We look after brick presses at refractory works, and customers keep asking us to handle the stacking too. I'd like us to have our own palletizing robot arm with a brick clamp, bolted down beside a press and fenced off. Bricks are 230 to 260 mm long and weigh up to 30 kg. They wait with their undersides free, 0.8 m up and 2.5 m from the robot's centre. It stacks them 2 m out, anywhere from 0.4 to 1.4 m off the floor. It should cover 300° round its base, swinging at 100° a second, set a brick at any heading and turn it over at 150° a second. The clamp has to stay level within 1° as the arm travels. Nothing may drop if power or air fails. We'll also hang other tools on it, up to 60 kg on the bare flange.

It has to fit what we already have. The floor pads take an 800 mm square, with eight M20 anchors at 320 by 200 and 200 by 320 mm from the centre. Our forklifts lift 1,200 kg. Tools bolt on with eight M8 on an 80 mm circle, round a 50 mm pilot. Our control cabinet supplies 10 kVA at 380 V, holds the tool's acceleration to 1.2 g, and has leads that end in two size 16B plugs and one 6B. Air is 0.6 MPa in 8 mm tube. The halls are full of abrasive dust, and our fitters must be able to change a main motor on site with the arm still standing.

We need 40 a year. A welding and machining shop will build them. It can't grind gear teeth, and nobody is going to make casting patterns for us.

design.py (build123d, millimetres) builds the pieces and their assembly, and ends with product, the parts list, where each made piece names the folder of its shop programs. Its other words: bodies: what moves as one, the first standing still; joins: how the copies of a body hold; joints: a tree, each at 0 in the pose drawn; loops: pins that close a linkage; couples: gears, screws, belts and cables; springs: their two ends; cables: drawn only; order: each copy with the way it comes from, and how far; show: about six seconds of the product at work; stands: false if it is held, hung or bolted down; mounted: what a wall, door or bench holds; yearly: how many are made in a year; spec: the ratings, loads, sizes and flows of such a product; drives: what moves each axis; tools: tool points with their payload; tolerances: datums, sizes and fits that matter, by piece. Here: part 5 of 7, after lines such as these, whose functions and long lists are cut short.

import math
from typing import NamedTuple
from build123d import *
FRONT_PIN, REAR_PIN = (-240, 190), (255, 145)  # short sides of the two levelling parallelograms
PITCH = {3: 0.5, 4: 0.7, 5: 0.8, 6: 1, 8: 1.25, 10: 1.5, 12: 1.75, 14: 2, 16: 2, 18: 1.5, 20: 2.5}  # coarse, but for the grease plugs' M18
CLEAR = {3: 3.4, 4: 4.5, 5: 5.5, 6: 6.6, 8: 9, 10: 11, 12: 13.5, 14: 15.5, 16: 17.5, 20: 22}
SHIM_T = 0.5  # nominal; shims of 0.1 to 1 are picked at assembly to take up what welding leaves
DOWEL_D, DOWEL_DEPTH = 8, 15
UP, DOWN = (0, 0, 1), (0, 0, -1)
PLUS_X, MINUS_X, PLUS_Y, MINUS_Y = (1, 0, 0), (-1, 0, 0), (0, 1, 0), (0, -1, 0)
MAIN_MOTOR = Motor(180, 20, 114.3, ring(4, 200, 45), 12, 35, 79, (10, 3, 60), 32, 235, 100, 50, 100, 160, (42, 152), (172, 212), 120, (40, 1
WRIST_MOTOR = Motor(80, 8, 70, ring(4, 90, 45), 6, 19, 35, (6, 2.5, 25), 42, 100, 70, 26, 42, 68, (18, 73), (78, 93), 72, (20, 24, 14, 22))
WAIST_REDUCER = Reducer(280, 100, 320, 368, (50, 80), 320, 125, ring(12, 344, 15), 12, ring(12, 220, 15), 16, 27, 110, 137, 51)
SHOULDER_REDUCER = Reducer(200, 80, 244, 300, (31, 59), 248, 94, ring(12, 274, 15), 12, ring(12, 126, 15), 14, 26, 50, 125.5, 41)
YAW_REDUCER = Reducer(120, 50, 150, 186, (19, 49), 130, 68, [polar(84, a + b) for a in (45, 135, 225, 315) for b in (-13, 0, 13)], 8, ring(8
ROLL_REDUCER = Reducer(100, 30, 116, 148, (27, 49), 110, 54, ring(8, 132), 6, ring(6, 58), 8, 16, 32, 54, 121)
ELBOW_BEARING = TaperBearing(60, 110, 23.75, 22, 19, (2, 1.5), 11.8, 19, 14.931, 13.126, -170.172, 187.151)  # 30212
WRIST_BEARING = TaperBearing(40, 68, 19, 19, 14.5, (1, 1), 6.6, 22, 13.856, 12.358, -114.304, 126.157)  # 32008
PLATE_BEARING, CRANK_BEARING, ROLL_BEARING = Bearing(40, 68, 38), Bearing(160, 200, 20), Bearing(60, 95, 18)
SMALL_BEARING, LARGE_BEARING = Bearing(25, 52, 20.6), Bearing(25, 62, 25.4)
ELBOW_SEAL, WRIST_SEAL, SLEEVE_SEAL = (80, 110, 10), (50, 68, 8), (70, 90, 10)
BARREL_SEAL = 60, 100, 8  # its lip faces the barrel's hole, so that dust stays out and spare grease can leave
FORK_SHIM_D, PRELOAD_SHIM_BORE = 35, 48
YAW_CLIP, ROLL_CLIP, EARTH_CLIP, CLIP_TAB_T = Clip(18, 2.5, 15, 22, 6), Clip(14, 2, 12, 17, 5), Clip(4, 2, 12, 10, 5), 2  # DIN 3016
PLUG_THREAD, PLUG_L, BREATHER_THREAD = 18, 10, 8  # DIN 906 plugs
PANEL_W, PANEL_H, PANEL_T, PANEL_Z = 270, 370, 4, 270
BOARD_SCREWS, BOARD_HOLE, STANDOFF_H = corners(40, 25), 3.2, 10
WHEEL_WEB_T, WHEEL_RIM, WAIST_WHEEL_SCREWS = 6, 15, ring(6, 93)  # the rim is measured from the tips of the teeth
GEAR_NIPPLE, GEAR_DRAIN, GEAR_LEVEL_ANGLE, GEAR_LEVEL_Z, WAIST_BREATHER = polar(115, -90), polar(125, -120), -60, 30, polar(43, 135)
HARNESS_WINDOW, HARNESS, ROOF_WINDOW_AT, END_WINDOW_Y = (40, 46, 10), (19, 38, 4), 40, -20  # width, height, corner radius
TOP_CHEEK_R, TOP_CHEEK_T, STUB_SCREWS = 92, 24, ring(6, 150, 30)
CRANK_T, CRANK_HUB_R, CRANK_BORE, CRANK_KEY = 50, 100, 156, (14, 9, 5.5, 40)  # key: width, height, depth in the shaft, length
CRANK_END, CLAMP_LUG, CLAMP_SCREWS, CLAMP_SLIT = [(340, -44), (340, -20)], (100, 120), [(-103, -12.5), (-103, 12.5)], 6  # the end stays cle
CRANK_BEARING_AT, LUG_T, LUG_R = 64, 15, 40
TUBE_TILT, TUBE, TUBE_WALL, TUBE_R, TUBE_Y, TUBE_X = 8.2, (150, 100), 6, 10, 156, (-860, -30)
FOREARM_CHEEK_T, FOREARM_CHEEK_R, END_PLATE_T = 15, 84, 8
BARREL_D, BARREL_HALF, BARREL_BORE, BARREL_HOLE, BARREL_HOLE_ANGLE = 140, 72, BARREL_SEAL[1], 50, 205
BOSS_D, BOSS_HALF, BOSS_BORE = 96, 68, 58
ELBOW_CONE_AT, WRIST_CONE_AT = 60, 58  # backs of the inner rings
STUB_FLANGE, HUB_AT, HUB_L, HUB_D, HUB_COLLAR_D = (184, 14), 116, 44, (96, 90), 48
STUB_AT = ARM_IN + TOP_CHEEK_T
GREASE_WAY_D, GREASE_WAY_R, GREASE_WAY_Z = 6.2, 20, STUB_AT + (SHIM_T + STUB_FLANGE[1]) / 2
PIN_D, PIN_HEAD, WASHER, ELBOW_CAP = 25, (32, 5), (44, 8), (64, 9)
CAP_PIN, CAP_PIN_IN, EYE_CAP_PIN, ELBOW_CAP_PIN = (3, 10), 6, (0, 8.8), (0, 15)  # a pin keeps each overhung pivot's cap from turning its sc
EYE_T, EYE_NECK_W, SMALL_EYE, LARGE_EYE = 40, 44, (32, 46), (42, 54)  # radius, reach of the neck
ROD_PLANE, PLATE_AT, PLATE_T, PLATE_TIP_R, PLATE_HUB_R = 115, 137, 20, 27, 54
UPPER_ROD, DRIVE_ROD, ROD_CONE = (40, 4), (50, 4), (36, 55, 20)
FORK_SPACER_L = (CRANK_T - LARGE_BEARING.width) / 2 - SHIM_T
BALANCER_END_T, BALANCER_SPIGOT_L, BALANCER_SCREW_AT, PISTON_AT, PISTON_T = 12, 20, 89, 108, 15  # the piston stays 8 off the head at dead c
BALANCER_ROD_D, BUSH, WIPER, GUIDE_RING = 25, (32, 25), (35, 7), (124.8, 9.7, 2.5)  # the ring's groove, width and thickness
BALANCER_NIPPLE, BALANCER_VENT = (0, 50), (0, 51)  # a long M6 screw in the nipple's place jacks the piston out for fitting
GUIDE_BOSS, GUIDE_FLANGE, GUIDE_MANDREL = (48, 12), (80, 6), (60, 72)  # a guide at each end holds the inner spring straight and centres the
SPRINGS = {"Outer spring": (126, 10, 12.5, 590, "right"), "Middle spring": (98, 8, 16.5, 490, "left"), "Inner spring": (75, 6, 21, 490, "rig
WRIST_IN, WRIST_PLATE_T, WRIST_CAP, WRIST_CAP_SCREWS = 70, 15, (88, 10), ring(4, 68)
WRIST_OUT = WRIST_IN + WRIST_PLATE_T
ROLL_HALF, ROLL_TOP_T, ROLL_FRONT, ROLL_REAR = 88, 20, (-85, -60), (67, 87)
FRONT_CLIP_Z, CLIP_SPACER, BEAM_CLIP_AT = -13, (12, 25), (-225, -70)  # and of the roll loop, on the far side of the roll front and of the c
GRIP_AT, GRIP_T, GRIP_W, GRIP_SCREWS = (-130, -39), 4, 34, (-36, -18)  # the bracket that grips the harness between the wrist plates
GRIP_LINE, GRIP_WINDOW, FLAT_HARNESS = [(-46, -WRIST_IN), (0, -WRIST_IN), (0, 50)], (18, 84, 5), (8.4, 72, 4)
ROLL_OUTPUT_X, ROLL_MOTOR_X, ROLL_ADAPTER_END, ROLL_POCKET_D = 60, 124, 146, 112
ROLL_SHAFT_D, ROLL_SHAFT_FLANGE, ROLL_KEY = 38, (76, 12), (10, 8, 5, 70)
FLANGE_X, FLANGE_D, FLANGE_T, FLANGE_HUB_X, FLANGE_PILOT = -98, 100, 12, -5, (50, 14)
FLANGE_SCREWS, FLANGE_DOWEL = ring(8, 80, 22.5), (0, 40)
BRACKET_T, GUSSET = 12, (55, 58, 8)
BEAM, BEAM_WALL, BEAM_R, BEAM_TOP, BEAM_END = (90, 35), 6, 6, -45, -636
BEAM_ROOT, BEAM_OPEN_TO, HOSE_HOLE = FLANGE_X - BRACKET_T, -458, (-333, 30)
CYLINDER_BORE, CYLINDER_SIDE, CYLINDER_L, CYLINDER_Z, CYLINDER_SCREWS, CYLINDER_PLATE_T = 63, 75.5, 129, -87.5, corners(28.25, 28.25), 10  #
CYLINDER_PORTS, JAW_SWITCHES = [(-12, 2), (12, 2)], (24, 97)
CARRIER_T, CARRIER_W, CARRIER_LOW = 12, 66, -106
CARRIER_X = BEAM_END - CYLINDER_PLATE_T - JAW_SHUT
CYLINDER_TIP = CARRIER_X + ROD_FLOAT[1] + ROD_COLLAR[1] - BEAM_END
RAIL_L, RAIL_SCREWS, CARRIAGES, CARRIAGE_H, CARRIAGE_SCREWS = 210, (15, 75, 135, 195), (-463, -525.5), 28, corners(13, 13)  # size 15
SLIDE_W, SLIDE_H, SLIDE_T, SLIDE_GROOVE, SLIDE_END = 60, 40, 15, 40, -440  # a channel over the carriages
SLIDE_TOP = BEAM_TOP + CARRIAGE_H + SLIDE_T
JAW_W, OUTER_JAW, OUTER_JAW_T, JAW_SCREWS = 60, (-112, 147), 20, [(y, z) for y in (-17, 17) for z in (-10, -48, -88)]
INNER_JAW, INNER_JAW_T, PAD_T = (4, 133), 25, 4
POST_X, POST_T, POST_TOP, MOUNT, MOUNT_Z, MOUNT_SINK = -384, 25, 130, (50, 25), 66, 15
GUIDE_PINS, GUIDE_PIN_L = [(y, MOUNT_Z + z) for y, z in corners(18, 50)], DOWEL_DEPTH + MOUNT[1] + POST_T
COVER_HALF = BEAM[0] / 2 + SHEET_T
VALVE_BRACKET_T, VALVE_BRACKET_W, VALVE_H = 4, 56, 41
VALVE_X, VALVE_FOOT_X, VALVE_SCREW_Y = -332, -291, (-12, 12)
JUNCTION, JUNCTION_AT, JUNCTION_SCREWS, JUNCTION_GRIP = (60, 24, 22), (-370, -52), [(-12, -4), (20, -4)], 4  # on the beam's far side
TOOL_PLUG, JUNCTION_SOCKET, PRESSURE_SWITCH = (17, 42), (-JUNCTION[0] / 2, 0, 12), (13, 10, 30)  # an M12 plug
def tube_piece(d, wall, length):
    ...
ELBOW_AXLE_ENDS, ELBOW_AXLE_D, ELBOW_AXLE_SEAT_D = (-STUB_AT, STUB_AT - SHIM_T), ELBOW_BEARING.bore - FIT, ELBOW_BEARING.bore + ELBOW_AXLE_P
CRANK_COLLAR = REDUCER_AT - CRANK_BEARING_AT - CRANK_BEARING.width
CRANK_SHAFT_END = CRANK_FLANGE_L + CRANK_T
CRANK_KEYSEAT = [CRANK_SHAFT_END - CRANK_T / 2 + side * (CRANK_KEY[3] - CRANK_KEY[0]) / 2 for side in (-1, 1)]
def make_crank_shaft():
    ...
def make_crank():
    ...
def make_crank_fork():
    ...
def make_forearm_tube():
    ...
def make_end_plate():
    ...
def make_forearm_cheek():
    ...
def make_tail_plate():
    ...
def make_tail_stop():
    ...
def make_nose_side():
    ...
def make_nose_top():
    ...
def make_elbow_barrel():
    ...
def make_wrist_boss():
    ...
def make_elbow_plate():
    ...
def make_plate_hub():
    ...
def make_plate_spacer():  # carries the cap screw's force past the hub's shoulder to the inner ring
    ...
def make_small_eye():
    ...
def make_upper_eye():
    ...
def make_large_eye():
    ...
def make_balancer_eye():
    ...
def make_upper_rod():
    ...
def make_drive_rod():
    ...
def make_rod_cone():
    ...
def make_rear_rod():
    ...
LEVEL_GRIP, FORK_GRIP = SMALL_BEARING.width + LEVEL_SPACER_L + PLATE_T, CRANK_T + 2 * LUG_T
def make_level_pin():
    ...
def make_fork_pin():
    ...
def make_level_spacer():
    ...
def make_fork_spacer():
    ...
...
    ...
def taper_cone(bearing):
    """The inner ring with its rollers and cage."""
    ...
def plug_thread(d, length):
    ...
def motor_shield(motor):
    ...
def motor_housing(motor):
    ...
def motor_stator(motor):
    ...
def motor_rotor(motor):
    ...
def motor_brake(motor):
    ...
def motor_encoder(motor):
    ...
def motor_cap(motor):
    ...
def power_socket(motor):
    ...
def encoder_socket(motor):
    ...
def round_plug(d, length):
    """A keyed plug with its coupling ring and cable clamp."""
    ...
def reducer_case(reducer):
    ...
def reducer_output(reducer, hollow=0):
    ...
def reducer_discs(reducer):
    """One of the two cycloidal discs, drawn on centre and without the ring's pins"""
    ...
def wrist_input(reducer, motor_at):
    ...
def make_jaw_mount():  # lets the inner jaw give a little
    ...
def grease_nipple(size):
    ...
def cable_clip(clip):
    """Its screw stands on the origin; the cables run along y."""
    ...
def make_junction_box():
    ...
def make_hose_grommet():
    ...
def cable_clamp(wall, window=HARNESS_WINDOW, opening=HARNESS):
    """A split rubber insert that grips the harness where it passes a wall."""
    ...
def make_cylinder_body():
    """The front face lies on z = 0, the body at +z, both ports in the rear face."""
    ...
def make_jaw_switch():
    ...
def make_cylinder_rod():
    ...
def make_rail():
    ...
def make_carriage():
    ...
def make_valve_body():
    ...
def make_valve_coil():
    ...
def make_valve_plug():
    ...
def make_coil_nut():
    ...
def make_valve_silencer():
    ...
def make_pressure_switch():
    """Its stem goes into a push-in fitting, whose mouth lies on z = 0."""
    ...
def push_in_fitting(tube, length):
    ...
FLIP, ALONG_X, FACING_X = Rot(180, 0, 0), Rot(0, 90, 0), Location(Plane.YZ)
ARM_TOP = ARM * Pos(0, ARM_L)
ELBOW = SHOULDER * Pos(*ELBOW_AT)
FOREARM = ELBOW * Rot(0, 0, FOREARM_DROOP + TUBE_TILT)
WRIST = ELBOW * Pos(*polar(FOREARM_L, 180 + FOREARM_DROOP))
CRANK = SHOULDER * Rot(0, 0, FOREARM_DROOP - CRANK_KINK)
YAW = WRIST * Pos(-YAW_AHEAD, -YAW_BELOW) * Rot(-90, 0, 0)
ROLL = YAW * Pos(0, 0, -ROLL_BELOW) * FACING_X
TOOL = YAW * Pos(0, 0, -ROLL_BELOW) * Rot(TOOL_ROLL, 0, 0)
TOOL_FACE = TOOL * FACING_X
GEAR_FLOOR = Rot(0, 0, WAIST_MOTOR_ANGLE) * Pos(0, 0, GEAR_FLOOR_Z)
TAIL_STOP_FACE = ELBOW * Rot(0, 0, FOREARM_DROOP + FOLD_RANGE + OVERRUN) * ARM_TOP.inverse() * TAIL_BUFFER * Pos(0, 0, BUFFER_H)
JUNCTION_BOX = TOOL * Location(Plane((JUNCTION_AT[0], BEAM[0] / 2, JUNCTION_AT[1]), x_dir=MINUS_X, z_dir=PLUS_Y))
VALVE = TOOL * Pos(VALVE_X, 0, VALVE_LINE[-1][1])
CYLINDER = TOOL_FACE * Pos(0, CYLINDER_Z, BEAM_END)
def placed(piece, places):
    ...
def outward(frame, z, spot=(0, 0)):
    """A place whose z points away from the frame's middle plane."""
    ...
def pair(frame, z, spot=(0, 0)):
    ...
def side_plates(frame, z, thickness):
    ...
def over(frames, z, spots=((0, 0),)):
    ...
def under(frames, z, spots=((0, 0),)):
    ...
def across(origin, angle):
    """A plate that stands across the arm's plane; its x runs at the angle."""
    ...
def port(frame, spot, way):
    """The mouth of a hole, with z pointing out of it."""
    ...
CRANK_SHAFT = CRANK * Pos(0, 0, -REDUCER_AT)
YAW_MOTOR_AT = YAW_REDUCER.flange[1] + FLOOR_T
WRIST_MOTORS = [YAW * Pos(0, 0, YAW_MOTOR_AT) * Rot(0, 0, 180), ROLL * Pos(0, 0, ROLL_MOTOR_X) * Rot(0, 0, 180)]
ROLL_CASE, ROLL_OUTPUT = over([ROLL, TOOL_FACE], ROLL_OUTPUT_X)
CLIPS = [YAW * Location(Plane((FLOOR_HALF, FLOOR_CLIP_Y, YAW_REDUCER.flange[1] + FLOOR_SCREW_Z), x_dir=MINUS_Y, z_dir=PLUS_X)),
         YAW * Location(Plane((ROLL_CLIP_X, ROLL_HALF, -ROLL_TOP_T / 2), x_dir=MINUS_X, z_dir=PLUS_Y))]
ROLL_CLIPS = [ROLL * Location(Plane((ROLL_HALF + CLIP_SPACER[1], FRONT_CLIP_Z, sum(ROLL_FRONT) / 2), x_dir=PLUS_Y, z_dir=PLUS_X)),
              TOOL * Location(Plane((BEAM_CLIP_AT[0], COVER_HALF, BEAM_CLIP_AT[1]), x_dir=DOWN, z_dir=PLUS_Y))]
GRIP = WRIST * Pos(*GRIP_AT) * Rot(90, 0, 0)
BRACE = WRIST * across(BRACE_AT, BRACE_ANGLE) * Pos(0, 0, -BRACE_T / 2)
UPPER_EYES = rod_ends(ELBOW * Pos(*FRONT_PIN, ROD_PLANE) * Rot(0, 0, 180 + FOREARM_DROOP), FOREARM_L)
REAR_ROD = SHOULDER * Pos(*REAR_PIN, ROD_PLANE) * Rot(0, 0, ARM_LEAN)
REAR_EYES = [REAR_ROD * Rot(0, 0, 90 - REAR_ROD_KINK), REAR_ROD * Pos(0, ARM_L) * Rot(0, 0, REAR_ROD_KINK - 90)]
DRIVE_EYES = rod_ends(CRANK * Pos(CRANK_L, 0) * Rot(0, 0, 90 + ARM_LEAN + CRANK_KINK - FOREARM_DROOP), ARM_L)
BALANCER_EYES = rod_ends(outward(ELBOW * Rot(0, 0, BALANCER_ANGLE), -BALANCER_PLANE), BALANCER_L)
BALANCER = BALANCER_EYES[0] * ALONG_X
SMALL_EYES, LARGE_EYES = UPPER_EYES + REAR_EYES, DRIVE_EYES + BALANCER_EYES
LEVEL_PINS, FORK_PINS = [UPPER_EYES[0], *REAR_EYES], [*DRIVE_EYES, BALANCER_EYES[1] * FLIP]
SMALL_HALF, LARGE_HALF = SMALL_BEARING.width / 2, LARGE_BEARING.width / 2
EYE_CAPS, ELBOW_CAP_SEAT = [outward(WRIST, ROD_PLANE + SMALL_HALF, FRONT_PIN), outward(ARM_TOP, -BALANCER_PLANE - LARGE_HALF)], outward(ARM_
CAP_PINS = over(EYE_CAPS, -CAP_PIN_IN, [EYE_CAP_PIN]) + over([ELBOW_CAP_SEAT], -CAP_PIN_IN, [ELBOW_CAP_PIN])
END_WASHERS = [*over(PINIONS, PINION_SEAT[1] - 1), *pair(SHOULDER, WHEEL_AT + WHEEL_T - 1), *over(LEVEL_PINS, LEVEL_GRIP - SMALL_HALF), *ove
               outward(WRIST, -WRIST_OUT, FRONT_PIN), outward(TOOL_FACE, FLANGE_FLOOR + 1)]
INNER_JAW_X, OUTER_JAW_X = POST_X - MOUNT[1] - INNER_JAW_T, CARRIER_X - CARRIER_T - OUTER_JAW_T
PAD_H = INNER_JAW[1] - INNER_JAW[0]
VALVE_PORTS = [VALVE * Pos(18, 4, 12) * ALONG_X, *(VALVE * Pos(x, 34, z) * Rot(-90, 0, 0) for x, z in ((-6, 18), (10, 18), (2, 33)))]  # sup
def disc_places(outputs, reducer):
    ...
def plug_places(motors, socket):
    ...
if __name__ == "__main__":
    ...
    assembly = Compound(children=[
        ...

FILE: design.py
        outward(ARM_TOP, ELBOW_AXLE_ENDS[1]) * tube_piece(ELBOW_BEARING.bore, (ELBOW_BEARING.bore - PRELOAD_SHIM_BORE) / 2, SHIM_T),  # Preload shim-1
        *placed(cap_screw(8, 25), over(pair(ARM_TOP, STUB_AT), STUB_FLANGE[1] - 9, STUB_SCREWS)),  # Elbow stub screw with thread lock
        *placed(grease_nipple(8), [port(ARM_TOP, (STUB_FLANGE[0] / 2, 0, side * GREASE_WAY_Z), MINUS_X) for side in (1, -1)]),  # Elbow grease nipple
        # crank
        CRANK_SHAFT * make_crank_shaft(),  # Crank shaft-1
        *placed(cap_screw(14, 120), over([CRANK_SHAFT], CRANK_SHAFT_END - 15, SHOULDER_REDUCER.output_screws)),  # Crank shaft screw
        CRANK_SHAFT * Pos(0, 0, CRANK_COLLAR) * outer_ring(CRANK_BEARING),  # Crank bearing outer ring-1
        CRANK_SHAFT * Pos(0, 0, CRANK_COLLAR) * inner_ring(CRANK_BEARING),  # Crank bearing inner ring-1
        CRANK_SHAFT * Pos(CRANK_BORE / 2 - CRANK_KEY[2], 0, sum(CRANK_KEYSEAT) / 2) * parallel_key(CRANK_KEY),  # Crank key-1
        CRANK * Pos(0, 0, -CRANK_T / 2) * make_crank(),  # Crank-1
        *placed(make_crank_fork(), side_plates(CRANK, CRANK_T / 2, LUG_T)),  # Crank fork
        *placed(cap_screw(16, 90), [port(CRANK, (-CLAMP_LUG[0] / 2, y, z), PLUS_X) for y, z in CLAMP_SCREWS]),  # Crank clamp screw
        # forearm
        FOREARM * Pos(0, TUBE_Y) * make_forearm_tube(),  # Forearm tube-1
        FOREARM * across((TUBE_X[1], TUBE_Y), 90) * make_end_plate(),  # End plate-1
        FOREARM * across((TUBE_X[1], TUBE_Y + END_WINDOW_Y), 90) * cable_clamp(END_PLATE_T),  # Forearm cable clamp-1
        *placed(make_forearm_cheek(), side_plates(FOREARM, TUBE[1] / 2, FOREARM_CHEEK_T)),  # Forearm cheek
        *placed(make_tail_plate(), side_plates(FOREARM, CRANK_T / 2, LUG_T)),  # Tail plate
        TAIL_STOP_FACE * make_tail_stop(),  # Tail stop-1
        FOREARM * Rot(0, 0, BARREL_HOLE_ANGLE) * make_elbow_barrel(),  # Elbow barrel-1
        *placed(make_nose_side(), side_plates(FOREARM, TUBE[1] / 2 - TUBE_WALL, TUBE_WALL)),  # Nose side
        FOREARM * make_nose_top(),  # Nose top-1
        WRIST * make_wrist_boss(),  # Wrist boss-1
        *placed(taper_cup(ELBOW_BEARING), pair(ELBOW, ELBOW_CONE_AT - ELBOW_BEARING.width)),  # Elbow bearing outer ring
        *placed(taper_cone(ELBOW_BEARING), pair(ELBOW, ELBOW_CONE_AT - ELBOW_BEARING.width)),  # Elbow bearing inner ring
        *placed(lip_seal(*ELBOW_SEAL), under(pair(ELBOW, BARREL_HALF), -0.5)),  # Elbow seal
        *placed(lip_seal(*BARREL_SEAL), under(pair(ELBOW, BARREL_HOLE / 2), BARREL_SEAL[2])),  # Barrel seal
        *placed(taper_cup(WRIST_BEARING), pair(WRIST, WRIST_CUP_AT)),  # Wrist bearing outer ring
        *placed(taper_cone(WRIST_BEARING), pair(WRIST, WRIST_CUP_AT)),  # Wrist bearing inner ring
        *placed(lip_seal(*WRIST_SEAL), under(pair(WRIST, BOSS_HALF), -0.5)),  # Wrist seal
        # elbow plate, rods and pins
        ELBOW * Pos(0, 0, PLATE_AT) * make_elbow_plate(),  # Elbow plate-1
        ELBOW * Pos(0, 0, HUB_AT) * make_plate_hub(),  # Plate hub-1
        ELBOW * Pos(0, 0, HUB_AT) * outer_ring(PLATE_BEARING),  # Plate bearing outer ring-1
        ELBOW * Pos(0, 0, HUB_AT) * inner_ring(PLATE_BEARING),  # Plate bearing inner ring-1
        ELBOW * Pos(0, 0, HUB_AT + PLATE_BEARING.width) * make_plate_spacer(),  # Plate spacer-1
        ELBOW_CAP_SEAT * make_elbow_cap(),  # Elbow cap-1
        ELBOW_CAP_SEAT * Pos(0, 0, ELBOW_CAP[1]) * flat_screw(10, 90),  # Elbow cap screw-1
        UPPER_EYES[0] * Pos(SMALL_EYE[1], 0) * ALONG_X * make_upper_rod(),  # Upper rod-1
        REAR_ROD * make_rear_rod(),  # Rear rod-1
        DRIVE_EYES[0] * Pos(LARGE_EYE[1] + ROD_CONE[1], 0) * ALONG_X * make_drive_rod(),  # Drive rod-1
        *placed(make_rod_cone(), [eye * Pos(LARGE_EYE[1], 0) * ALONG_X for eye in DRIVE_EYES]),  # Rod cone
        *placed(make_upper_eye(), UPPER_EYES),  # Upper eye
        *placed(make_small_eye(), REAR_EYES),  # Small eye
        *placed(outer_ring(SMALL_BEARING), over(SMALL_EYES, -SMALL_HALF)),  # Small bearing outer ring
        *placed(inner_ring(SMALL_BEARING), over(SMALL_EYES, -SMALL_HALF)),  # Small bearing inner ring
        *placed(circlip(SMALL_BEARING.outer), over(SMALL_EYES, SMALL_HALF)),  # Small circlip
        *placed(make_large_eye(), DRIVE_EYES),  # Large eye
        *placed(make_balancer_eye(), BALANCER_EYES),  # Balancer eye
        *placed(outer_ring(LARGE_BEARING), over(LARGE_EYES, -LARGE_HALF)),  # Large bearing outer ring
        *placed(inner_ring(LARGE_BEARING), over(LARGE_EYES, -LARGE_HALF)),  # Large bearing inner ring
        *placed(circlip(LARGE_BEARING.outer), over(LARGE_EYES, LARGE_HALF)),  # Large circlip
        *placed(make_level_pin(), over(LEVEL_PINS, -SMALL_HALF)),  # Level pin
        *placed(make_level_spacer(), over(LEVEL_PINS, SMALL_HALF)),  # Level spacer
        *placed(make_fork_pin(), over(FORK_PINS, -FORK_GRIP / 2)),  # Fork pin
        *placed(make_fork_spacer(), [place for eye in FORK_PINS for place in pair(eye, LARGE_HALF)]),  # Fork spacer
        *placed(tube_piece(FORK_SHIM_D, (FORK_SHIM_D - PIN_D) / 2, SHIM_T), [place for eye in FORK_PINS for place in pair(eye, LARGE_HALF + FORK_SPACER_L)]),  # Fork shim
        *placed(make_end_washer(), END_WASHERS),  # End washer
        *placed(flat_screw(10, 25), over(END_WASHERS, WASHER[1])),  # End screw with thread lock
        *placed(make_eye_cap(), EYE_CAPS),  # Eye cap
        EYE_CAPS[0] * Pos(0, 0, EYE_CAP[1]) * flat_screw(10, 35),  # Eye cap screw-1
        EYE_CAPS[1] * Pos(0, 0, EYE_CAP[1]) * flat_screw(10, 140),  # Elbow axle screw-1
        *placed(dowel(*CAP_PIN), CAP_PINS),  # Cap pin
        # balancer
        BALANCER * make_balancer_head(),  # Balancer head-1
        BALANCER * make_balancer_barrel(),  # Balancer barrel-1
        BALANCER * make_balancer_foot(),  # Balancer foot-1
        *placed(flat_screw(6, 16), over([port(BALANCER, (*spot, BALANCER_SCREW_AT), way) for spot, way in BALANCER_SCREWS], -BALANCER_SCREW_SUNK)),  # Balancer screw with thread lock
        BALANCER * Pos(0, 0, BUSH_AT) * tube_piece(BUSH[0], (BUSH[0] - BALANCER_ROD_D) / 2, BUSH[1]),  # Balancer bush-1
        BALANCER * Pos(0, 0, FOOT_END - WIPER[1]) * lip_seal(BALANCER_ROD_D, *WIPER),  # Rod wiper-1
        BALANCER * make_balancer_rod(),  # Balancer rod-1
        BALANCER * make_piston(),  # Piston-1
        BALANCER * Pos(0, 0, GUIDE_RING_AT) * make_guide_ring(),  # Piston guide ring-1
        *placed(make_spring_guide(), [BALANCER * Pos(0, 0, SPRING_TOP), BALANCER * Pos(0, 0, SPRING_SEAT) * FLIP]),  # Spring guide
        BALANCER * Pos(0, 0, PISTON_AT) * FLIP * make_piston_nut(),  # Piston nut-1
        BALANCER * Pos(0, 0, SPRING_TOP) * make_outer_spring(),  # Outer spring-1
        BALANCER * Pos(0, 0, SPRING_TOP) * make_middle_spring(),  # Middle spring-1
        BALANCER * Pos(0, 0, SPRING_TOP + GUIDE_FLANGE[1]) * make_inner_spring(),  # Inner spring-1
        # wrist
        WRIST * Pos(0, 0, WRIST_IN) * make_near_wrist_plate(),  # Near wrist plate-1
        WRIST * Pos(0, 0, -WRIST_IN) * make_far_wrist_plate(),  # Far wrist plate-1
        YAW * Pos(0, 0, YAW_REDUCER.flange[1]) * make_wrist_floor(),  # Wrist floor-1
        *placed(cap_screw(8, 20), [outward(WRIST, side * (WRIST_OUT - 9), spot) for side in (1, -1) for spot in PLATE_FLOOR_SCREWS]),  # Wrist floor screw with thread lock
        *placed(dowel(6, 24), [outward(WRIST, side * (WRIST_IN - 11), spot) for side in (1, -1) for spot in PLATE_FLOOR_DOWELS]),  # Wrist floor dowel
        BRACE * make_wrist_brace(),  # Wrist brace-1
        *placed(cap_screw(6, 20), [outward(WRIST, side * (WRIST_OUT - 7), spot) for side in (1, -1) for spot in PLATE_BRACE_SCREWS]),  # Brace screw
        WRIST * Pos(*FRONT_PIN) * make_cross_bar(),  # Cross bar-1
        outward(UPPER_EYES[1], -SMALL_HALF) * make_wrist_spacer(),  # Wrist spacer-1
        *placed(make_wrist_shim(), pair(WRIST, WRIST_OUT)),  # Wrist shim
        WRIST * make_wrist_axle(),  # Wrist axle-1
        outward(WRIST, AXLE_END) * tube_piece(FORK_SHIM_D, (FORK_SHIM_D - PIN_D) / 2, SHIM_T),  # Axle shim-1
        WRIST * FLIP * make_wrist_stub(),  # Wrist stub-1
        outward(WRIST, -WRIST_STUB_FACE) * flat_screw(10, 35),  # Axle screw with thread lock-1
        *placed(cap_screw(6, 16), over(pair(WRIST, WRIST_STUB_FACE), -6, WRIST_CAP_SCREWS)),  # Wrist stub screw with thread lock
        *placed(grease_nipple(6), [outward(WRIST, WRIST_STUB_FACE), port(GEAR_FLOOR, GEAR_NIPPLE, UP), port(BALANCER, (*BALANCER_NIPPLE, HEAD_TOP), UP)]),  # Grease nipple
        *placed(cable_clip(YAW_CLIP), CLIPS),  # Cable clip
        *placed(cap_screw(6, 12), over(CLIPS, CLIP_TAB_T)),  # Clip screw with thread lock
        GRIP * make_grip_bracket(),  # Grip bracket-1
        GRIP * Plane.ZY.location * cable_clamp(GRIP_T, GRIP_WINDOW, FLAT_HARNESS),  # Wrist cable clamp-1
        *placed(cap_screw(6, 16), [port(GRIP, (x, GRIP_T - WRIST_IN, 0), MINUS_Y) for x in GRIP_SCREWS]),  # Grip screw with thread lock
        *placed(cable_clip(ROLL_CLIP), ROLL_CLIPS),  # Roll clip
        ROLL_CLIPS[0] * FLIP * tube_piece(CLIP_SPACER[0], (CLIP_SPACER[0] - CLEAR[5]) / 2, CLIP_SPACER[1]),  # Clip spacer-1
        ROLL_CLIPS[0] * Pos(0, 0, CLIP_TAB_T) * cap_screw(5, 35),  # Spacer screw with thread lock-1
        ROLL_CLIPS[1] * Pos(0, 0, CLIP_TAB_T) * cap_screw(5, 12),  # Beam clip screw with thread lock-1
        *placed(motor_shield(WRIST_MOTOR), WRIST_MOTORS),  # Wrist motor shield
        *placed(motor_housing(WRIST_MOTOR), WRIST_MOTORS),  # Wrist motor housing
        *placed(motor_stator(WRIST_MOTOR), WRIST_MOTORS),  # Wrist motor stator
        *placed(motor_rotor(WRIST_MOTOR), WRIST_MOTORS),  # Wrist motor rotor
        *placed(motor_brake(WRIST_MOTOR), WRIST_MOTORS),  # Wrist motor brake
        *placed(motor_encoder(WRIST_MOTOR), WRIST_MOTORS),  # Wrist motor encoder
        *placed(motor_cap(WRIST_MOTOR), WRIST_MOTORS),  # Wrist motor cap
        *placed(round_plug(*WRIST_MOTOR.plug[:2]), plug_places(WRIST_MOTORS, power_socket(WRIST_MOTOR))),  # Wrist power plug
        *placed(round_plug(*WRIST_MOTOR.plug[2:]), plug_places(WRIST_MOTORS, encoder_socket(WRIST_MOTOR))),  # Wrist encoder plug
        *placed(cap_screw(6, 16), over(WRIST_MOTORS, WRIST_MOTOR.flange_t, WRIST_MOTOR.screws)),  # Wrist motor screw
        YAW * reducer_case(YAW_REDUCER),  # Yaw reducer case-1
        YAW * reducer_output(YAW_REDUCER),  # Yaw reducer output-1
        *placed(reducer_discs(YAW_REDUCER), disc_places([YAW], YAW_REDUCER)),  # Yaw reducer disc
        YAW * Rot(0, 0, 180) * wrist_input(YAW_REDUCER, YAW_MOTOR_AT),  # Yaw reducer input-1
        *placed(cap_screw(8, 40), under([YAW], YAW_REDUCER.flange[0], YAW_REDUCER.case_screws)),  # Yaw case screw

        YAW * Pos(0, 0, -ROLL_TOP_T) * make_roll_top(),  # Roll top-1
        ROLL * Pos(0, 0, ROLL_FRONT[0]) * make_roll_front(),  # Roll front-1
        ROLL * Pos(0, 0, ROLL_REAR[0]) * make_roll_rear(),  # Roll rear-1
        *placed(cap_screw(10, 35), under([YAW], -ROLL_TOP_T, YAW_REDUCER.output_screws)),  # Yaw output screw
        ROLL_CASE * reducer_case(ROLL_REDUCER),  # Roll reducer case-1
        ROLL_OUTPUT * reducer_output(ROLL_REDUCER),  # Roll reducer output-1
        *placed(reducer_discs(ROLL_REDUCER), disc_places([ROLL_OUTPUT], ROLL_REDUCER)),  # Roll reducer disc
        ROLL_CASE * Rot(0, 0, 180) * wrist_input(ROLL_REDUCER, ROLL_MOTOR_X - ROLL_OUTPUT_X),  # Roll reducer input-1
        ROLL * make_roll_adapter(),  # Roll adapter-1
        *placed(cap_screw(6, 70), over([ROLL], ROLL_ADAPTER_END - 7, ROLL_REDUCER.case_screws)),  # Roll case screw
        TOOL_FACE * make_roll_shaft(),  # Roll shaft-1
        *placed(cap_screw(8, 25), under([TOOL_FACE], ROLL_FLANGE_AT, ROLL_REDUCER.output_screws)),  # Roll output screw
        TOOL_FACE * Pos(ROLL_SHAFT_D / 2 - ROLL_KEY[2], 0, sum(ROLL_KEYSEAT) / 2) * parallel_key(ROLL_KEY),  # Roll key-1
        ROLL * Pos(0, 0, ROLL_FRONT[0]) * outer_ring(ROLL_BEARING),  # Roll bearing outer ring-1
        ROLL * Pos(0, 0, ROLL_FRONT[0]) * inner_ring(ROLL_BEARING),  # Roll bearing inner ring-1
        TOOL_FACE * make_tool_flange(),  # Tool flange-1
        # clamp
        TOOL_FACE * Pos(0, 0, BEAM_ROOT) * make_clamp_bracket(),  # Clamp bracket-1
        *placed(cap_screw(8, 20), under([TOOL_FACE], BEAM_ROOT, FLANGE_SCREWS)),  # Bracket screw
        TOOL_FACE * Pos(*FLANGE_DOWEL, FLANGE_X - 7) * dowel(6, 16),  # Bracket dowel-1
        TOOL * Pos(BEAM_ROOT, GUSSET[2] / 2, BEAM_TOP) * Rot(90, 0, 0) * make_gusset(),  # Gusset-1
        TOOL * make_clamp_beam(),  # Clamp beam-1
        *placed(make_hose_grommet(), [TOOL * Pos(HOSE_HOLE[0], 0, BEAM_TOP), TOOL * Pos(HOSE_HOLE[0], 0, BEAM_UNDER) * FLIP]),  # Hose grommet
        TOOL_FACE * Pos(0, 0, POST_X) * make_jaw_post(),  # Jaw post-1
        TOOL_FACE * Pos(0, 0, BEAM_END - CYLINDER_PLATE_T) * make_cylinder_plate(),  # Cylinder plate-1
        CYLINDER * make_cylinder_body(),  # Cylinder body-1
        CYLINDER * make_cylinder_rod(),  # Cylinder rod-1
        *placed(make_jaw_switch(), [CYLINDER * Pos(0, 0, z) for z in JAW_SWITCHES]),  # Jaw switch
        *placed(flat_screw(8, 20), under([CYLINDER], -CYLINDER_PLATE_T, CYLINDER_SCREWS)),  # Cylinder screw
        TOOL * Pos(BEAM_END, 0, BEAM_TOP) * make_rail(),  # Rail-1
        *placed(cap_screw(4, 14), over([TOOL], BEAM_TOP + 9.7, [(BEAM_END + x, 0) for x in RAIL_SCREWS])),  # Rail screw
        *placed(make_carriage(), over([TOOL], BEAM_TOP, [(x, 0) for x in CARRIAGES])),  # Carriage
        TOOL * Pos(0, 0, SLIDE_TOP - SLIDE_T) * make_slide_bar(),  # Slide bar-1
        *placed(cap_screw(4, 12), over([TOOL], SLIDE_TOP - 7, SLIDE_SCREWS)),  # Carriage screw
        TOOL_FACE * Pos(0, 0, CARRIER_X - CARRIER_T) * make_jaw_carrier(),  # Jaw carrier-1
        TOOL_FACE * Pos(0, CYLINDER_Z, CARRIER_X - CARRIER_T) * make_rod_collar(),  # Rod collar-1
        outward(TOOL_FACE, CARRIER_X - CARRIER_T, (0, CYLINDER_Z)) * tube_piece(20, 4.75, 2),  # Rod washer-1
        outward(TOOL_FACE, CARRIER_X - CARRIER_T - 2, (0, CYLINDER_Z)) * cap_screw(10, 30),  # Cylinder rod screw with thread lock-1
        TOOL_FACE * Pos(0, 0, OUTER_JAW_X) * make_outer_jaw(),  # Outer jaw-1
        *placed(cap_screw(6, 20), under([TOOL_FACE], OUTER_JAW_X + 9, JAW_SCREWS)),  # Jaw screw
        TOOL_FACE * Pos(0, 0, INNER_JAW_X) * make_inner_jaw(),  # Inner jaw-1
        *placed(make_jaw_pad(), [TOOL_FACE * Pos(0, OUTER_JAW[1] - PAD_H / 2, OUTER_JAW_X + OUTER_JAW_T), TOOL_FACE * Pos(0, INNER_JAW[1] - PAD_H / 2, INNER_JAW_X - PAD_T)]),  # Jaw pad
        TOOL_FACE * Pos(0, MOUNT_Z, POST_X - MOUNT[1]) * make_jaw_mount(),  # Jaw mount-1
        TOOL_FACE * Pos(0, MOUNT_Z, POST_X + POST_T - MOUNT_SINK) * cap_screw(10, 20),  # Mount screw-1
        *placed(dowel(DOWEL_D, GUIDE_PIN_L), over([TOOL_FACE], POST_X - MOUNT[1] - DOWEL_DEPTH, GUIDE_PINS)),  # Guide pin
        TOOL_FACE * make_slide_cover(),  # Slide cover-1
        TOOL_FACE * make_cylinder_cover(),  # Cylinder cover-1
        TOOL_FACE * make_duct_cover(),  # Duct cover-1
        *placed(button_screw(4, 6), [outward(TOOL * Rot(90, 0, 0), side * COVER_HALF, spot) for side in (1, -1) for spot in COVER_SCREW_SPOTS]),  # Cover screw
        TOOL * Rot(90, 0, 0) * make_valve_bracket(),  # Valve bracket-1
        *placed(cap_screw(4, 8), over([TOOL], BEAM_TOP + VALVE_BRACKET_T, [(VALVE_FOOT_X, y) for y in VALVE_SCREW_Y])),  # Valve bracket screw with thread lock
        VALVE * make_valve_body(),  # Valve body-1
        VALVE * make_valve_coil(),  # Valve coil-1
        VALVE * make_valve_plug(),  # Valve plug-1
        VALVE * Pos(1, -46, 20) * Rot(90, 0, 0) * make_coil_nut(),  # Coil nut-1
        *placed(make_valve_silencer(), [VALVE * Pos(18, y, 24) * ALONG_X for y in (-19, 24)]),  # Valve silencer
        VALVE_PORTS[0] * push_in_fitting(8, 20),  # Check fitting-1
        *placed(push_in_fitting(6, 13), VALVE_PORTS[1:]),  # Valve fitting
        *placed(cap_screw(4, 45), over([VALVE], VALVE_H, [(0, y) for y in VALVE_SCREW_Y])),  # Valve screw
        VALVE_PORTS[3] * Pos(0, 0, 13) * make_pressure_switch(),  # Pressure switch-1
        JUNCTION_BOX * make_junction_box(),  # Junction box-1
        *placed(round_plug(*TOOL_PLUG), plug_places([JUNCTION_BOX], JUNCTION_SOCKET)),  # Tool plug
        *placed(cap_screw(4, 8), over([JUNCTION_BOX], JUNCTION_GRIP, JUNCTION_SCREWS)),  # Junction screw with thread lock
    ])

# ================================================================ product
WHITE, ORANGE, BARE, BLACK, OLIVE = "#e9e9e7 paint", "#dd7d08 paint", "steel", "#17171a paint", "#2a2b1c paint"
S235, S355, C45, ALLOY, CASE_STEEL, SHEET, ALUMINIUM = "mild steel S235", "structural steel S355", "steel C45", "alloy steel 42CrMo4", "case-hardening steel 16MnCr5", "steel DC01", "aluminium 6061-T6"


def made(material, finish, *names):
    return {name: {"folder": name.lower().replace(" ", "_"), "material": material, "finish": finish} for name in names}


def standard(designation, finish, *names):
    return {name: {"bought": designation, "finish": finish} for name in names}


def screws(designation, *names):
    return standard(designation, "blackened steel", *names)


SOCKET_SEAL = "rubber NBR", "black rubber", 4


def unit(designation, parts):
    """Parts of one bought unit: name, then material, finish, grams and threads."""
    return {name: {"bought": designation, "material": material, "finish": finish, "grams": grams, **({"threads": sum(threads, [])} if threads else {})} for name, (material, finish, grams, *threads) in parts.items()}


def thread(size, z0, z1, spots=((0, 0),), male=False, pitch=None):
    return [{"male": male, "d": size, "pitch": pitch or PITCH[size], "from": [*spot, z0], "to": [*spot, z1]} for spot in spots]


def socket_thread(spot, plug):
    d, length = plug_thread(*plug)
    return [{"male": True, "d": d, "pitch": 1, "from": spot, "to": [spot[0] - length, *spot[1:]]}]


def motor_parts(name, motor, designation, shield, cap, grams, *shaft_thread):
    return unit(designation, {f"{name} motor shield": ("aluminium", shield, grams[0]), f"{name} motor housing": ("aluminium", BLACK, grams[1], socket_thread(power_socket(motor), motor.plug[:2])),
                              f"{name} motor stator": ("steel", "copper", grams[2]), f"{name} motor rotor": ("steel", BARE, grams[3], *shaft_thread), f"{name} motor brake": ("steel", BARE, grams[4]),
                              f"{name} motor encoder": ("PC", "black plastic", grams[5]), f"{name} motor cap": ("aluminium", cap, grams[6], socket_thread(encoder_socket(motor), motor.plug[2:]))})


def plug_part(name, designation, plug, material, finish, grams):
    d, length = plug_thread(*plug)
    return unit(designation, {name: (material, finish, grams, thread(d, 0, length, pitch=1))})


def reducer_parts(name, reducer, designation, finish, grams, *input_thread):
    return unit(designation, {f"{name} reducer case": ("steel", finish, grams[0]),
                              f"{name} reducer output": ("steel", BARE if finish == BARE else WHITE, grams[1], thread(reducer.output_screw, 0, reducer.thread_l, reducer.output_screws)),
                              f"{name} reducer disc": ("steel", BARE, grams[2]), f"{name} reducer input": ("steel", BARE, grams[3], *input_thread)})


def bearing_parts(name, designation, outer_grams, inner_grams):
    return unit(designation, {f"{name} bearing outer ring": ("steel", BARE, outer_grams), f"{name} bearing inner ring": ("steel", BARE, inner_grams)})


PIECES = {
    **made(S235, WHITE, "Base plate", "Base foot", "Near shell", "Far shell", "Top plate", "Gear case floor", "Gear case rim", "Upper skirt", "Lower skirt",
           "Near front foot", "Far front foot", "Near rear foot", "Far rear foot", "Near rim", "Far rim", "Near wall", "Far wall", "Round cover", "Arm roof"),
    **made(S355, WHITE, "Turntable", "Stop pin", "Stop dog", "Arm stop", "Crank stop", "Anchor lug", "Balancer lug", "Lug stay",
           "Near reducer plate", "Far reducer plate", "Drive cheek", "Bearing cheek", "Arm side", "Front web", "Rear web", "Diaphragm", "Top cheek",
           "Crank", "Crank fork", "Forearm tube", "End plate", "Forearm cheek", "Tail plate", "Elbow barrel", "Nose side", "Nose top", "Wrist boss", "Elbow plate", "Plate hub", "Upper rod", "Rear rod", "Drive rod",
           "Rod cone", "Small eye", "Large eye", "Balancer head", "Balancer barrel", "Balancer foot", "Near wrist plate", "Far wrist plate", "Wrist floor", "Wrist brace", "Roll top", "Roll front", "Roll rear"),
    **made(S355, ORANGE, "Clamp bracket", "Gusset", "Clamp beam", "Jaw post", "Cylinder plate", "Slide bar", "Jaw carrier", "Outer jaw", "Inner jaw"),
    **made(SHEET, ORANGE, "Slide cover", "Cylinder cover", "Duct cover", "Valve bracket"),
    **made(SHEET, "#d4d4d3 paint", "Connector panel", "Hatch", "Harness bracket"),
    **made(SHEET, "#4a3f3a paint", "Regulator bracket"),
    **made(C45, WHITE, "End washer", "Elbow cap", "Eye cap", "Wrist spacer", "Cross bar", "Wrist axle", "Wrist stub"),
    **made(C45, "zinc steel", "Level spacer", "Fork spacer", "Plate spacer", "Piston", "Rod collar"),
    **made(C45, "blackened steel", "Cable sleeve"),
    **made("acetal (POM)", "white plastic", "Spring guide"),
    **made("stainless steel 304", BARE, "Elbow shim", "Wrist shim", "Foot shim"),
    **made(ALLOY, WHITE, "Plate stub", "Balancer stub", "Crank shaft", "Roll shaft", "Tool flange"),
    **made(ALLOY, "zinc steel", "Level pin", "Fork pin"),
    **made(S355, "zinc steel", "Sleeve flange"),
    **made(S355, "chrome", "Balancer rod"),
    **made(CASE_STEEL, BARE, "Waist pinion", "Shoulder pinion", "Waist wheel", "Shoulder wheel"),
    **made(ALUMINIUM, "#241c1d anodised aluminium", "Waist adapter", "Shoulder adapter"),
    **made(ALUMINIUM, "#8f8783 anodised aluminium", "Roll adapter"),
    **made("spring steel", "blackened steel", *SPRINGS),
    **made("rubber NBR", "#343434 rubber", "Jaw pad"),
    **made("felt", "black felt", "Felt ring"),
    **made("FR4", "green", "Battery board"),
    **made(S355, WHITE, "Stop carrier", "Tail stop", "Upper eye", "Balancer eye"),
    **made(SHEET, WHITE, "Grip bracket"),
    **made(C45, "zinc steel", "Elbow axle"),
    **screws("ISO4762 M3x6", "Board screw"),
    **screws("ISO4762 M4x8", "Valve bracket screw with thread lock"),
    **screws("ISO4762 M4x12", "Carriage screw"),
    **screws("ISO4762 M4x14", "Rail screw"),
    **screws("ISO4762 M4x45", "Valve screw"),
    **screws("ISO4762 M6x25", "Waist wheel screw", "Buffer screw with thread lock"),
    **screws("ISO4762 M6x35", "Tail buffer screw with thread lock"),
    **screws("ISO4762 M6x16", "Wrist motor screw"),
    **screws("ISO4762 M6x70", "Roll case screw"),
    **screws("ISO4762 M8x20", "Bracket screw", "Adapter screw with thread sealant"),
    **screws("ISO4762 M8x40", "Yaw case screw"),
    **screws("ISO4762 M8x90", "Gear case screw"),
    **screws("ISO4762 M10x20", "Mount screw"),
    **screws("ISO4762 M10x30", "Reducer plate screw"),
    **screws("ISO4762 M10x35", "Yaw output screw"),
    **screws("ISO4762 M12x35", "Main motor screw"),
    **screws("ISO4762 M12x40", "Shoulder case screw"),
    **screws("ISO4762 M12x50", "Waist case screw"),
    **screws("ISO4762 M12x65", "Arm stop screw"),
    **screws("ISO4762 M14x45", "Arm screw"),
    **screws("ISO4762 M14x120", "Crank shaft screw"),
    **screws("ISO4762 M16x35", "Turntable screw"),
    **screws("ISO4762 M16x70", "Dog screw"),
    **screws("ISO4762 M16x80", "Stop pin screw"),
    **screws("ISO4762 M16x90", "Crank clamp screw"),
    **screws("ISO10642 M8x20", "Cylinder screw"),
    **screws("ISO10642 M8x80", "Skirt screw"),
    **screws("ISO4017 M20x45", "Anchor bolt"),
    **standard("ISO4762 M4x8", "zinc steel", "Socket screw", "Junction screw with thread lock"),
    **standard("ISO4762 M5x12", "zinc steel", "Regulator screw", "Round cover screw with thread sealant", "Beam clip screw with thread lock", "Earth clip screw with thread lock"),
    **standard("ISO4762 M5x35", "zinc steel", "Spacer screw with thread lock"),
    **standard("ISO4762 M6x10", "zinc steel", "Earth screw"),
    **standard("ISO4762 M6x12", "zinc steel", "Clip screw with thread lock", "Harness screw with thread sealant"),
    **standard("ISO4762 M6x16", "zinc steel", "Wrist stub screw with thread lock", "Grip screw with thread lock"),
    **standard("ISO4762 M6x20", "zinc steel", "Sleeve screw", "Brace screw", "Jaw screw"),
    **standard("ISO4762 M8x20", "zinc steel", "Wrist floor screw with thread lock"),
    **standard("ISO4762 M8x25", "zinc steel", "Elbow stub screw with thread lock", "Roll output screw"),
    **standard("ISO4762 M8x35", "zinc steel", "Lock screw with thread sealant"),
    **standard("ISO4762 M10x30", "zinc steel", "Cylinder rod screw with thread lock"),
    **standard("ISO4762 M12x50", "zinc steel", "Foot screw"),
    **standard("ISO7380 M4x6", "zinc steel", "Cover screw"),
    **standard("ISO7380 M5x12", "zinc steel", "Panel screw"),
    **standard("ISO10642 M6x16", "zinc steel", "Balancer screw with thread lock"),
    **standard("ISO10642 M10x25", "zinc steel", "End screw with thread lock"),
    **standard("ISO10642 M10x90 with thread lock, DIN 267-27", "zinc steel", "Elbow cap screw"),
    **standard("ISO10642 M10x140 with thread lock, DIN 267-27", "zinc steel", "Elbow axle screw"),
    **standard("ISO10642 M10x35", "zinc steel", "Axle screw with thread lock"),
    **standard("ISO10642 M10x35 with thread lock, DIN 267-27", "zinc steel", "Eye cap screw"),
    **standard("ISO7089 M10", "zinc steel", "Rod washer"),
    **standard("ISO7040 M20", "zinc steel", "Piston nut"),
    **standard("ISO2338 3x10", BARE, "Cap pin"),
    **standard("ISO2338 6x16", BARE, "Bracket dowel"),
    **standard("ISO2338 6x24", BARE, "Wrist floor dowel"),
    **standard("ISO2338 8x28", BARE, "Gear case dowel", "Reducer plate dowel"),
    **standard("ISO2338 8x65", BARE, "Guide pin"),
    **standard("ORING 316x2.5", "black rubber", "Waist case O-ring"),
    **standard("ORING 240x2.5", "black rubber", "Shoulder case O-ring"),
    **standard("ORING 131x2.5", "black rubber", "Adapter O-ring"),
    **standard("ORING 122x2.5", "black rubber", "Flange O-ring"),
    **standard("ORING 116x2.5", "black rubber", "Cover O-ring"),
    **motor_parts("Main", MAIN_MOTOR, "AC servo motor, 180 frame, 380 V, 4.4 kW, 28 N m, up to 3000 rpm, with 24 V brake 35 N m, absolute encoder, thermal protector and shaft oil seal", BLACK, BLACK, (2200, 4500, 8200, 5600, 2400, 150, 250),
                  thread(10, -MAIN_MOTOR.shaft_l, 22 - MAIN_MOTOR.shaft_l)),
    **motor_parts("Wrist", WRIST_MOTOR, "AC servo motor, 80 frame, 380 V, 1 kW, 3.2 N m, up to 5000 rpm, with 24 V brake 4 N m, absolute encoder and thermal protector", "aluminium", "#4a4442 paint", (300, 500, 1250, 900, 250, 60, 90)),
    **reducer_parts("Waist", WAIST_REDUCER, "hollow cycloidal reducer 51:1, 3000 N m, with main bearings and seals", BARE, (22000, 19000, 9000, 4300), thread(6, WAIST_REDUCER.input_end, WAIST_REDUCER.input_end - 14, WAIST_WHEEL_SCREWS)),
    **reducer_parts("Shoulder", SHOULDER_REDUCER, "cycloidal reducer 41:1, 3000 N m, with main bearings and seals", BARE, (15000, 11000, 4500, 1400), thread(10, SHOULDER_REDUCER.input_end, SHOULDER_REDUCER.input_end - 22)),
    **reducer_parts("Yaw", YAW_REDUCER, "sealed cycloidal reducer 153:1, 420 N m, with main bearings", "#4a4340 paint", (4200, 2800, 900, 330)),
    **reducer_parts("Roll", ROLL_REDUCER, "sealed cycloidal reducer 121:1, 320 N m, with main bearings", "#4a4340 paint", (1900, 1800, 280, 160)),
    **bearing_parts("Elbow", "taper roller bearing 30212, 60 x 110 x 23.75", 290, 590),
    **bearing_parts("Wrist", "taper roller bearing 32008, 40 x 68 x 19", 89, 181),
    **bearing_parts("Plate", "sealed double-row cylindrical roller bearing SL04 5008-PP, 40 x 68 x 38", 220, 280),
    **bearing_parts("Crank", "ball bearing 61832-2RS C3, 160 x 200 x 20", 560, 690),
    **bearing_parts("Roll", "ball bearing 6012-2RS C3, 60 x 95 x 18", 180, 240),
    **bearing_parts("Small", "double-row angular ball bearing 3205-2RS, 25 x 52 x 20.6", 80, 100),
    **bearing_parts("Large", "double-row angular ball bearing 3305-2RS, 25 x 62 x 25.4", 150, 200),
    **unit("rotary shaft seal 70 x 90 x 10, type A, nbr", {"Sleeve seal": ("rubber NBR", "black rubber", 40)}),
    **unit("rotary shaft seal 80 x 110 x 10, type A, nbr", {"Elbow seal": ("rubber NBR", "black rubber", 65)}),
    **unit("rotary shaft seal 50 x 68 x 8, type A, nbr", {"Wrist seal": ("rubber NBR", "black rubber", 22)}),
    **unit("rotary shaft seal 60 x 100 x 8, type A, nbr", {"Barrel seal": ("rubber NBR", "black rubber", 55)}),
    **unit("shim ring DIN 988 48 x 60 x 0.5", {"Preload shim": ("steel", BARE, 4)}),
    **unit("shim ring DIN 988 25 x 35 x 0.5", {"Fork shim": ("steel", BARE, 2), "Axle shim": ("steel", BARE, 2)}),
    **unit("dowel pin with pull thread ISO 8735 8 x 40", {"Foot dowel": ("steel", BARE, 14)}),
    **unit("hardened dowel pin ISO 8734 20 x 40", {"Arm stop dowel": ("steel", BARE, 97)}),
    **unit("bore circlip DIN 472 52 x 2", {"Small circlip": ("spring steel", "blackened steel", 8)}),
    **unit("bore circlip DIN 472 62 x 2", {"Large circlip": ("spring steel", "blackened steel", 11)}),
    **unit("parallel key DIN6885 A 14 x 9 x 40", {"Crank key": ("steel", BARE, 37)}),
    **unit("parallel key DIN6885 A 10 x 8 x 70", {"Roll key": ("steel", BARE, 43)}),
    **unit("sintered bronze bush 25 x 32 x 25", {"Balancer bush": ("sintered bronze", "bronze", 52)}),
    **unit("grease nipple M6, DIN 71412 A, straight", {"Grease nipple": ("steel", "zinc steel", 3, thread(6, 0, -5.5, male=True))}),
    **unit("grease nipple M8x1, DIN 71412 A, straight", {"Elbow grease nipple": ("steel", "zinc steel", 4.4, thread(8, 0, -5.5, male=True, pitch=1))}),
    **unit("taper screw plug DIN 906 M18 x 1.5", {"Grease plug": ("steel", "zinc steel", 17, thread(PLUG_THREAD, 0, -PLUG_L, male=True))}),
    **unit("breather plug M8 with sintered filter", {"Breather": ("brass", "nickel", 8, thread(BREATHER_THREAD, 0, -7, male=True))}),
    **unit("rod wiper 25 x 35 x 7, metal-cased, nbr", {"Rod wiper": ("rubber NBR", "black rubber", 7)}),
    **unit("split piston guide ring 130 x 125 x 9.7, ptfe with bronze", {"Piston guide ring": ("PTFE", "#6b5a3a plastic", 30)}),
    **unit("polyurethane tube 50 x 34 x 66, 90 Shore A", {"Stop sleeve": ("TPU", "#b3372a rubber", 80)}),
    **unit("polyurethane block buffer 64 x 40 x 60, 60 Shore D, with two counterbored holes for M6", {"Buffer": ("TPU", "black rubber", 175)}),
    **unit("rubber-metal mount 50 x 25, M10 stud at one end and M10 thread in the other", {"Jaw mount": ("rubber", "#dd7d08 paint", 110, thread(10, 0, -12, male=True), thread(10, MOUNT[1], MOUNT[1] - 11))}),
    **unit("hexagon standoff M3 x 10, male and female", {"Standoff": ("brass", "brass", 2, thread(3, 0, -PANEL_T, male=True), thread(3, STANDOFF_H, STANDOFF_H - 7))}),
    **unit("heavy-duty bulkhead connector, size 16B, modular, male, coded, 690 V, 12 poles 40 A, 16 poles 10 A and earth",
           {"Power socket housing": ("aluminium", "#2b2422 paint", 150), "Power socket insert": ("PC", "#6b6a62 plastic", 150), "Power socket seal": SOCKET_SEAL}),
    **unit("heavy-duty bulkhead connector, size 16B, female, coded, 32 poles and earth, 500 V 16 A", {"Large socket housing": ("aluminium", "#2b2422 paint", 150), "Large socket insert": ("PC", "#6b6a62 plastic", 80), "Large socket seal": SOCKET_SEAL}),
    **unit("heavy-duty bulkhead connector, size 6B, 10 poles and earth, 500 V 16 A", {"Small socket housing": ("aluminium", "#2b2422 paint", 105), "Small socket insert": ("PC", "#6b6a62 plastic", 45), "Small socket seal": SOCKET_SEAL}),
    **plug_part("Main power plug", "keyed round plug for power and brake, 600 V 46 A", MAIN_MOTOR.plug[:2], "aluminium", OLIVE, 130),
    **plug_part("Main encoder plug", "keyed round encoder plug, 10 poles", MAIN_MOTOR.plug[2:], "aluminium", OLIVE, 60),
    **plug_part("Wrist power plug", "keyed round plug for power and brake, 500 V 8 A", WRIST_MOTOR.plug[:2], "PA6", "black plastic", 6),
    **plug_part("Wrist encoder plug", "keyed round encoder plug, 7 poles", WRIST_MOTOR.plug[2:], "PA6", "black plastic", 3),
    **unit("push-in bulkhead union, 8 mm tube", {"Air inlet": ("brass", "brass", 45, thread(14, -PANEL_T, -PANEL_T - 22, male=True, pitch=1)), "Air inlet collar": ("acetal", "#1b2270 plastic", 1)}),
    **unit("lock nut M14 x 1", {"Air inlet nut": ("brass", "brass", 7, thread(14, 0, 5, pitch=1))}),
    **unit("open grommet for a 30 mm hole in 6 mm", {"Hose grommet": ("rubber EPDM", "black rubber", 2)}),
    **unit("split cable clamp insert 40 x 46 for a 6 mm wall", {"Arm cable clamp": ("rubber EPDM", "black rubber", 14)}),
    **unit("split cable clamp insert 40 x 46 for an 8 mm wall", {"Forearm cable clamp": ("rubber EPDM", "black rubber", 16)}),
    **unit("split flat cable clamp insert 18 x 84 for a 4 mm wall", {"Wrist cable clamp": ("rubber EPDM", "black rubber", 10)}),
    **unit("split round cable clamp insert for a 60 mm hole in 4 mm", {"Waist cable clamp": ("rubber EPDM", "black rubber", 20)}),
    **unit("rubber-lined cable clip DIN 3016, 18 x 15", {"Cable clip": ("steel", "black rubber", 12)}),
    **unit("rubber-lined cable clip DIN 3016, 14 x 12", {"Roll clip": ("steel", "black rubber", 8)}),
    **unit("rubber-lined cable clip DIN 3016, 4 x 12", {"Earth clip": ("steel", "black rubber", 4)}),
    **unit("spacer sleeve 12 x 5.5 x 25", {"Clip spacer": ("steel", "zinc steel", 17)}),
    **unit("spacer sleeve 14 x 9 x 15", {"Lock sleeve": ("steel", "zinc steel", 11)}),
    **unit("bare ring terminal 6 mm2, M6", {"Earth lug": ("copper, tinned", "tin", 2.1)}),
    **unit("moulded junction box with leads for three switches and one valve, 24 V 2 A, and a keyed M12 socket", {"Junction box": ("PA6", "black plastic", 45, socket_thread(JUNCTION_SOCKET, TOOL_PLUG))}),
    **plug_part("Tool plug", "keyed round plug M12, A-coded, 8 poles, 30 V 2 A", TOOL_PLUG, "PA6", "black plastic", 10),
    **unit("pressure switch with 6 mm stem, 24 V, set to 0.55 MPa", {"Pressure switch": ("PA6", "#8d8a80 plastic", 5)}),
    **unit("hole plug 34", {"Port plug": ("PE", "black plastic", 4)}),
    **unit("filter-regulator for 8 mm tube, 0.05 to 0.85 MPa, with gauge", {"Filter regulator": ("aluminium", "#57524c paint", 420, thread(30, 0, 14, male=True, pitch=1.5))}),
    **unit("panel nut M30 x 1.5", {"Regulator nut": ("PA6", "black plastic", 8, thread(30, 0, 8, pitch=1.5))}),
    **unit("compact air cylinder ISO 21287, bore 63, stroke 80, double acting, axial ports in the rear cover, with two 24 V position switches",
           {"Cylinder body": ("aluminium", "aluminium", 720, thread(8, 0, 14, CYLINDER_SCREWS)), "Cylinder rod": ("steel", "chrome", 280, thread(10, CYLINDER_TIP, CYLINDER_TIP + 16)),
            "Jaw switch": ("PA6", "black plastic", 1)}),
    **unit("profile rail and carriage 15, standard", {"Rail": ("steel", BARE, 305), "Carriage": ("steel", BARE, 180, thread(4, CARRIAGE_H, CARRIAGE_H - 5, CARRIAGE_SCREWS))}),
    **unit("pneumatic solenoid valve 5/2, G1/8, 24 V DC 3 W, spring return, with gauge port, plug, silencers, fittings and inlet check valve",
           {"Valve body": ("aluminium", "aluminium", 150), "Valve coil": ("PA6", "black plastic", 60), "Valve plug": ("PA6", "#8d8a80 plastic", 20), "Coil nut": ("brass", "#8a7558 paint", 8),
            "Valve silencer": ("brass", "#8a7558 paint", 8), "Valve fitting": ("brass", "#1c2333 plastic", 9), "Check fitting": ("brass", "#1c2333 plastic", 16)}),
}
for clip in ("Small circlip", "Large circlip"):
    PIECES[clip]["flexible"] = True


def nth(k, *names):
    """The k-th copy of each piece."""
    return [f"{name}-{k}" for name in names]


def one(*names):
    return nth(1, *names)


def lot(name, count, k=1):
    """The k-th lot of so many copies."""
    return [f"{name}-{n}" for n in range((k - 1) * count + 1, k * count + 1)]


def rings(name, k=1):
    return nth(k, f"{name} bearing outer ring", f"{name} bearing inner ring")


def motor_case(name, k):
    return nth(k, *(f"{name} motor {part}" for part in ("shield", "housing", "stator", "brake", "encoder", "cap")))


def plugs(name, k):
    return nth(k, f"{name} power plug", f"{name} encoder plug")


def reducer_carrier(name, k=1):
    return nth(k, f"{name} reducer output") + lot(f"{name} reducer disc", 2, k)


def end_fixing(k):
    return nth(k, "End washer", "End screw with thread lock")


def drive_piece(k, name):
    """Of main drive k: 1 the waist, 2 the lower arm, 3 the crank."""
    return one(f"Waist {name}") if k == 1 else nth(k - 1, f"Shoulder {name}")


def main_rotor(k):
    return nth(k, "Main motor rotor") + drive_piece(k, "pinion") + end_fixing(k)


def main_drive(k):
    return motor_case("Main", k) + plugs("Main", k) + drive_piece(k, "adapter") + nth(k, "Adapter O-ring", "Flange O-ring") + lot("Adapter screw with thread sealant", 6, k) + lot("Main motor screw", 4, k)


def wrist_drive(k):
    return motor_case("Wrist", k) + plugs("Wrist", k) + lot("Wrist motor screw", 4, k)


def eye_bearing(size, k):
    return nth(k, f"{size} bearing outer ring", f"{size} circlip")


def level_pivot(k, bearing):
    return nth(k, "Level pin", "Level spacer") + nth(bearing, "Small bearing inner ring") + end_fixing(5 + k)


def fork_pivot(k, bearing):
    return nth(k, "Fork pin") + lot("Fork spacer", 2, k) + lot("Fork shim", 2, k) + nth(bearing, "Large bearing inner ring") + end_fixing(8 + k)


def pairs(*names):
    return nth(1, *names) + nth(2, *names)


def housing(side):
    return one(*(f"{side} {part}" for part in ("front foot", "rear foot", "rim", "wall")))


def grease_plugs(k):
    """The drain and the level plug of main drive k."""
    return nth(k, "Grease plug") + nth(3 + k, "Grease plug")


ARM_WELDMENT = one("Drive cheek", "Bearing cheek", "Front web", "Rear web", "Diaphragm", "Arm roof") + pairs("Arm side", "Top cheek", "Crank stop")
FOREARM_WELDMENT = one("Forearm tube", "End plate", "Elbow barrel", "Nose top", "Wrist boss", "Tail stop") + pairs("Forearm cheek", "Tail plate", "Nose side")
BODIES = {
    "base": one("Base plate"),
    "waist input": one("Waist reducer input", "Waist wheel") + lot("Waist wheel screw", 6),
    "waist rotor": main_rotor(1),
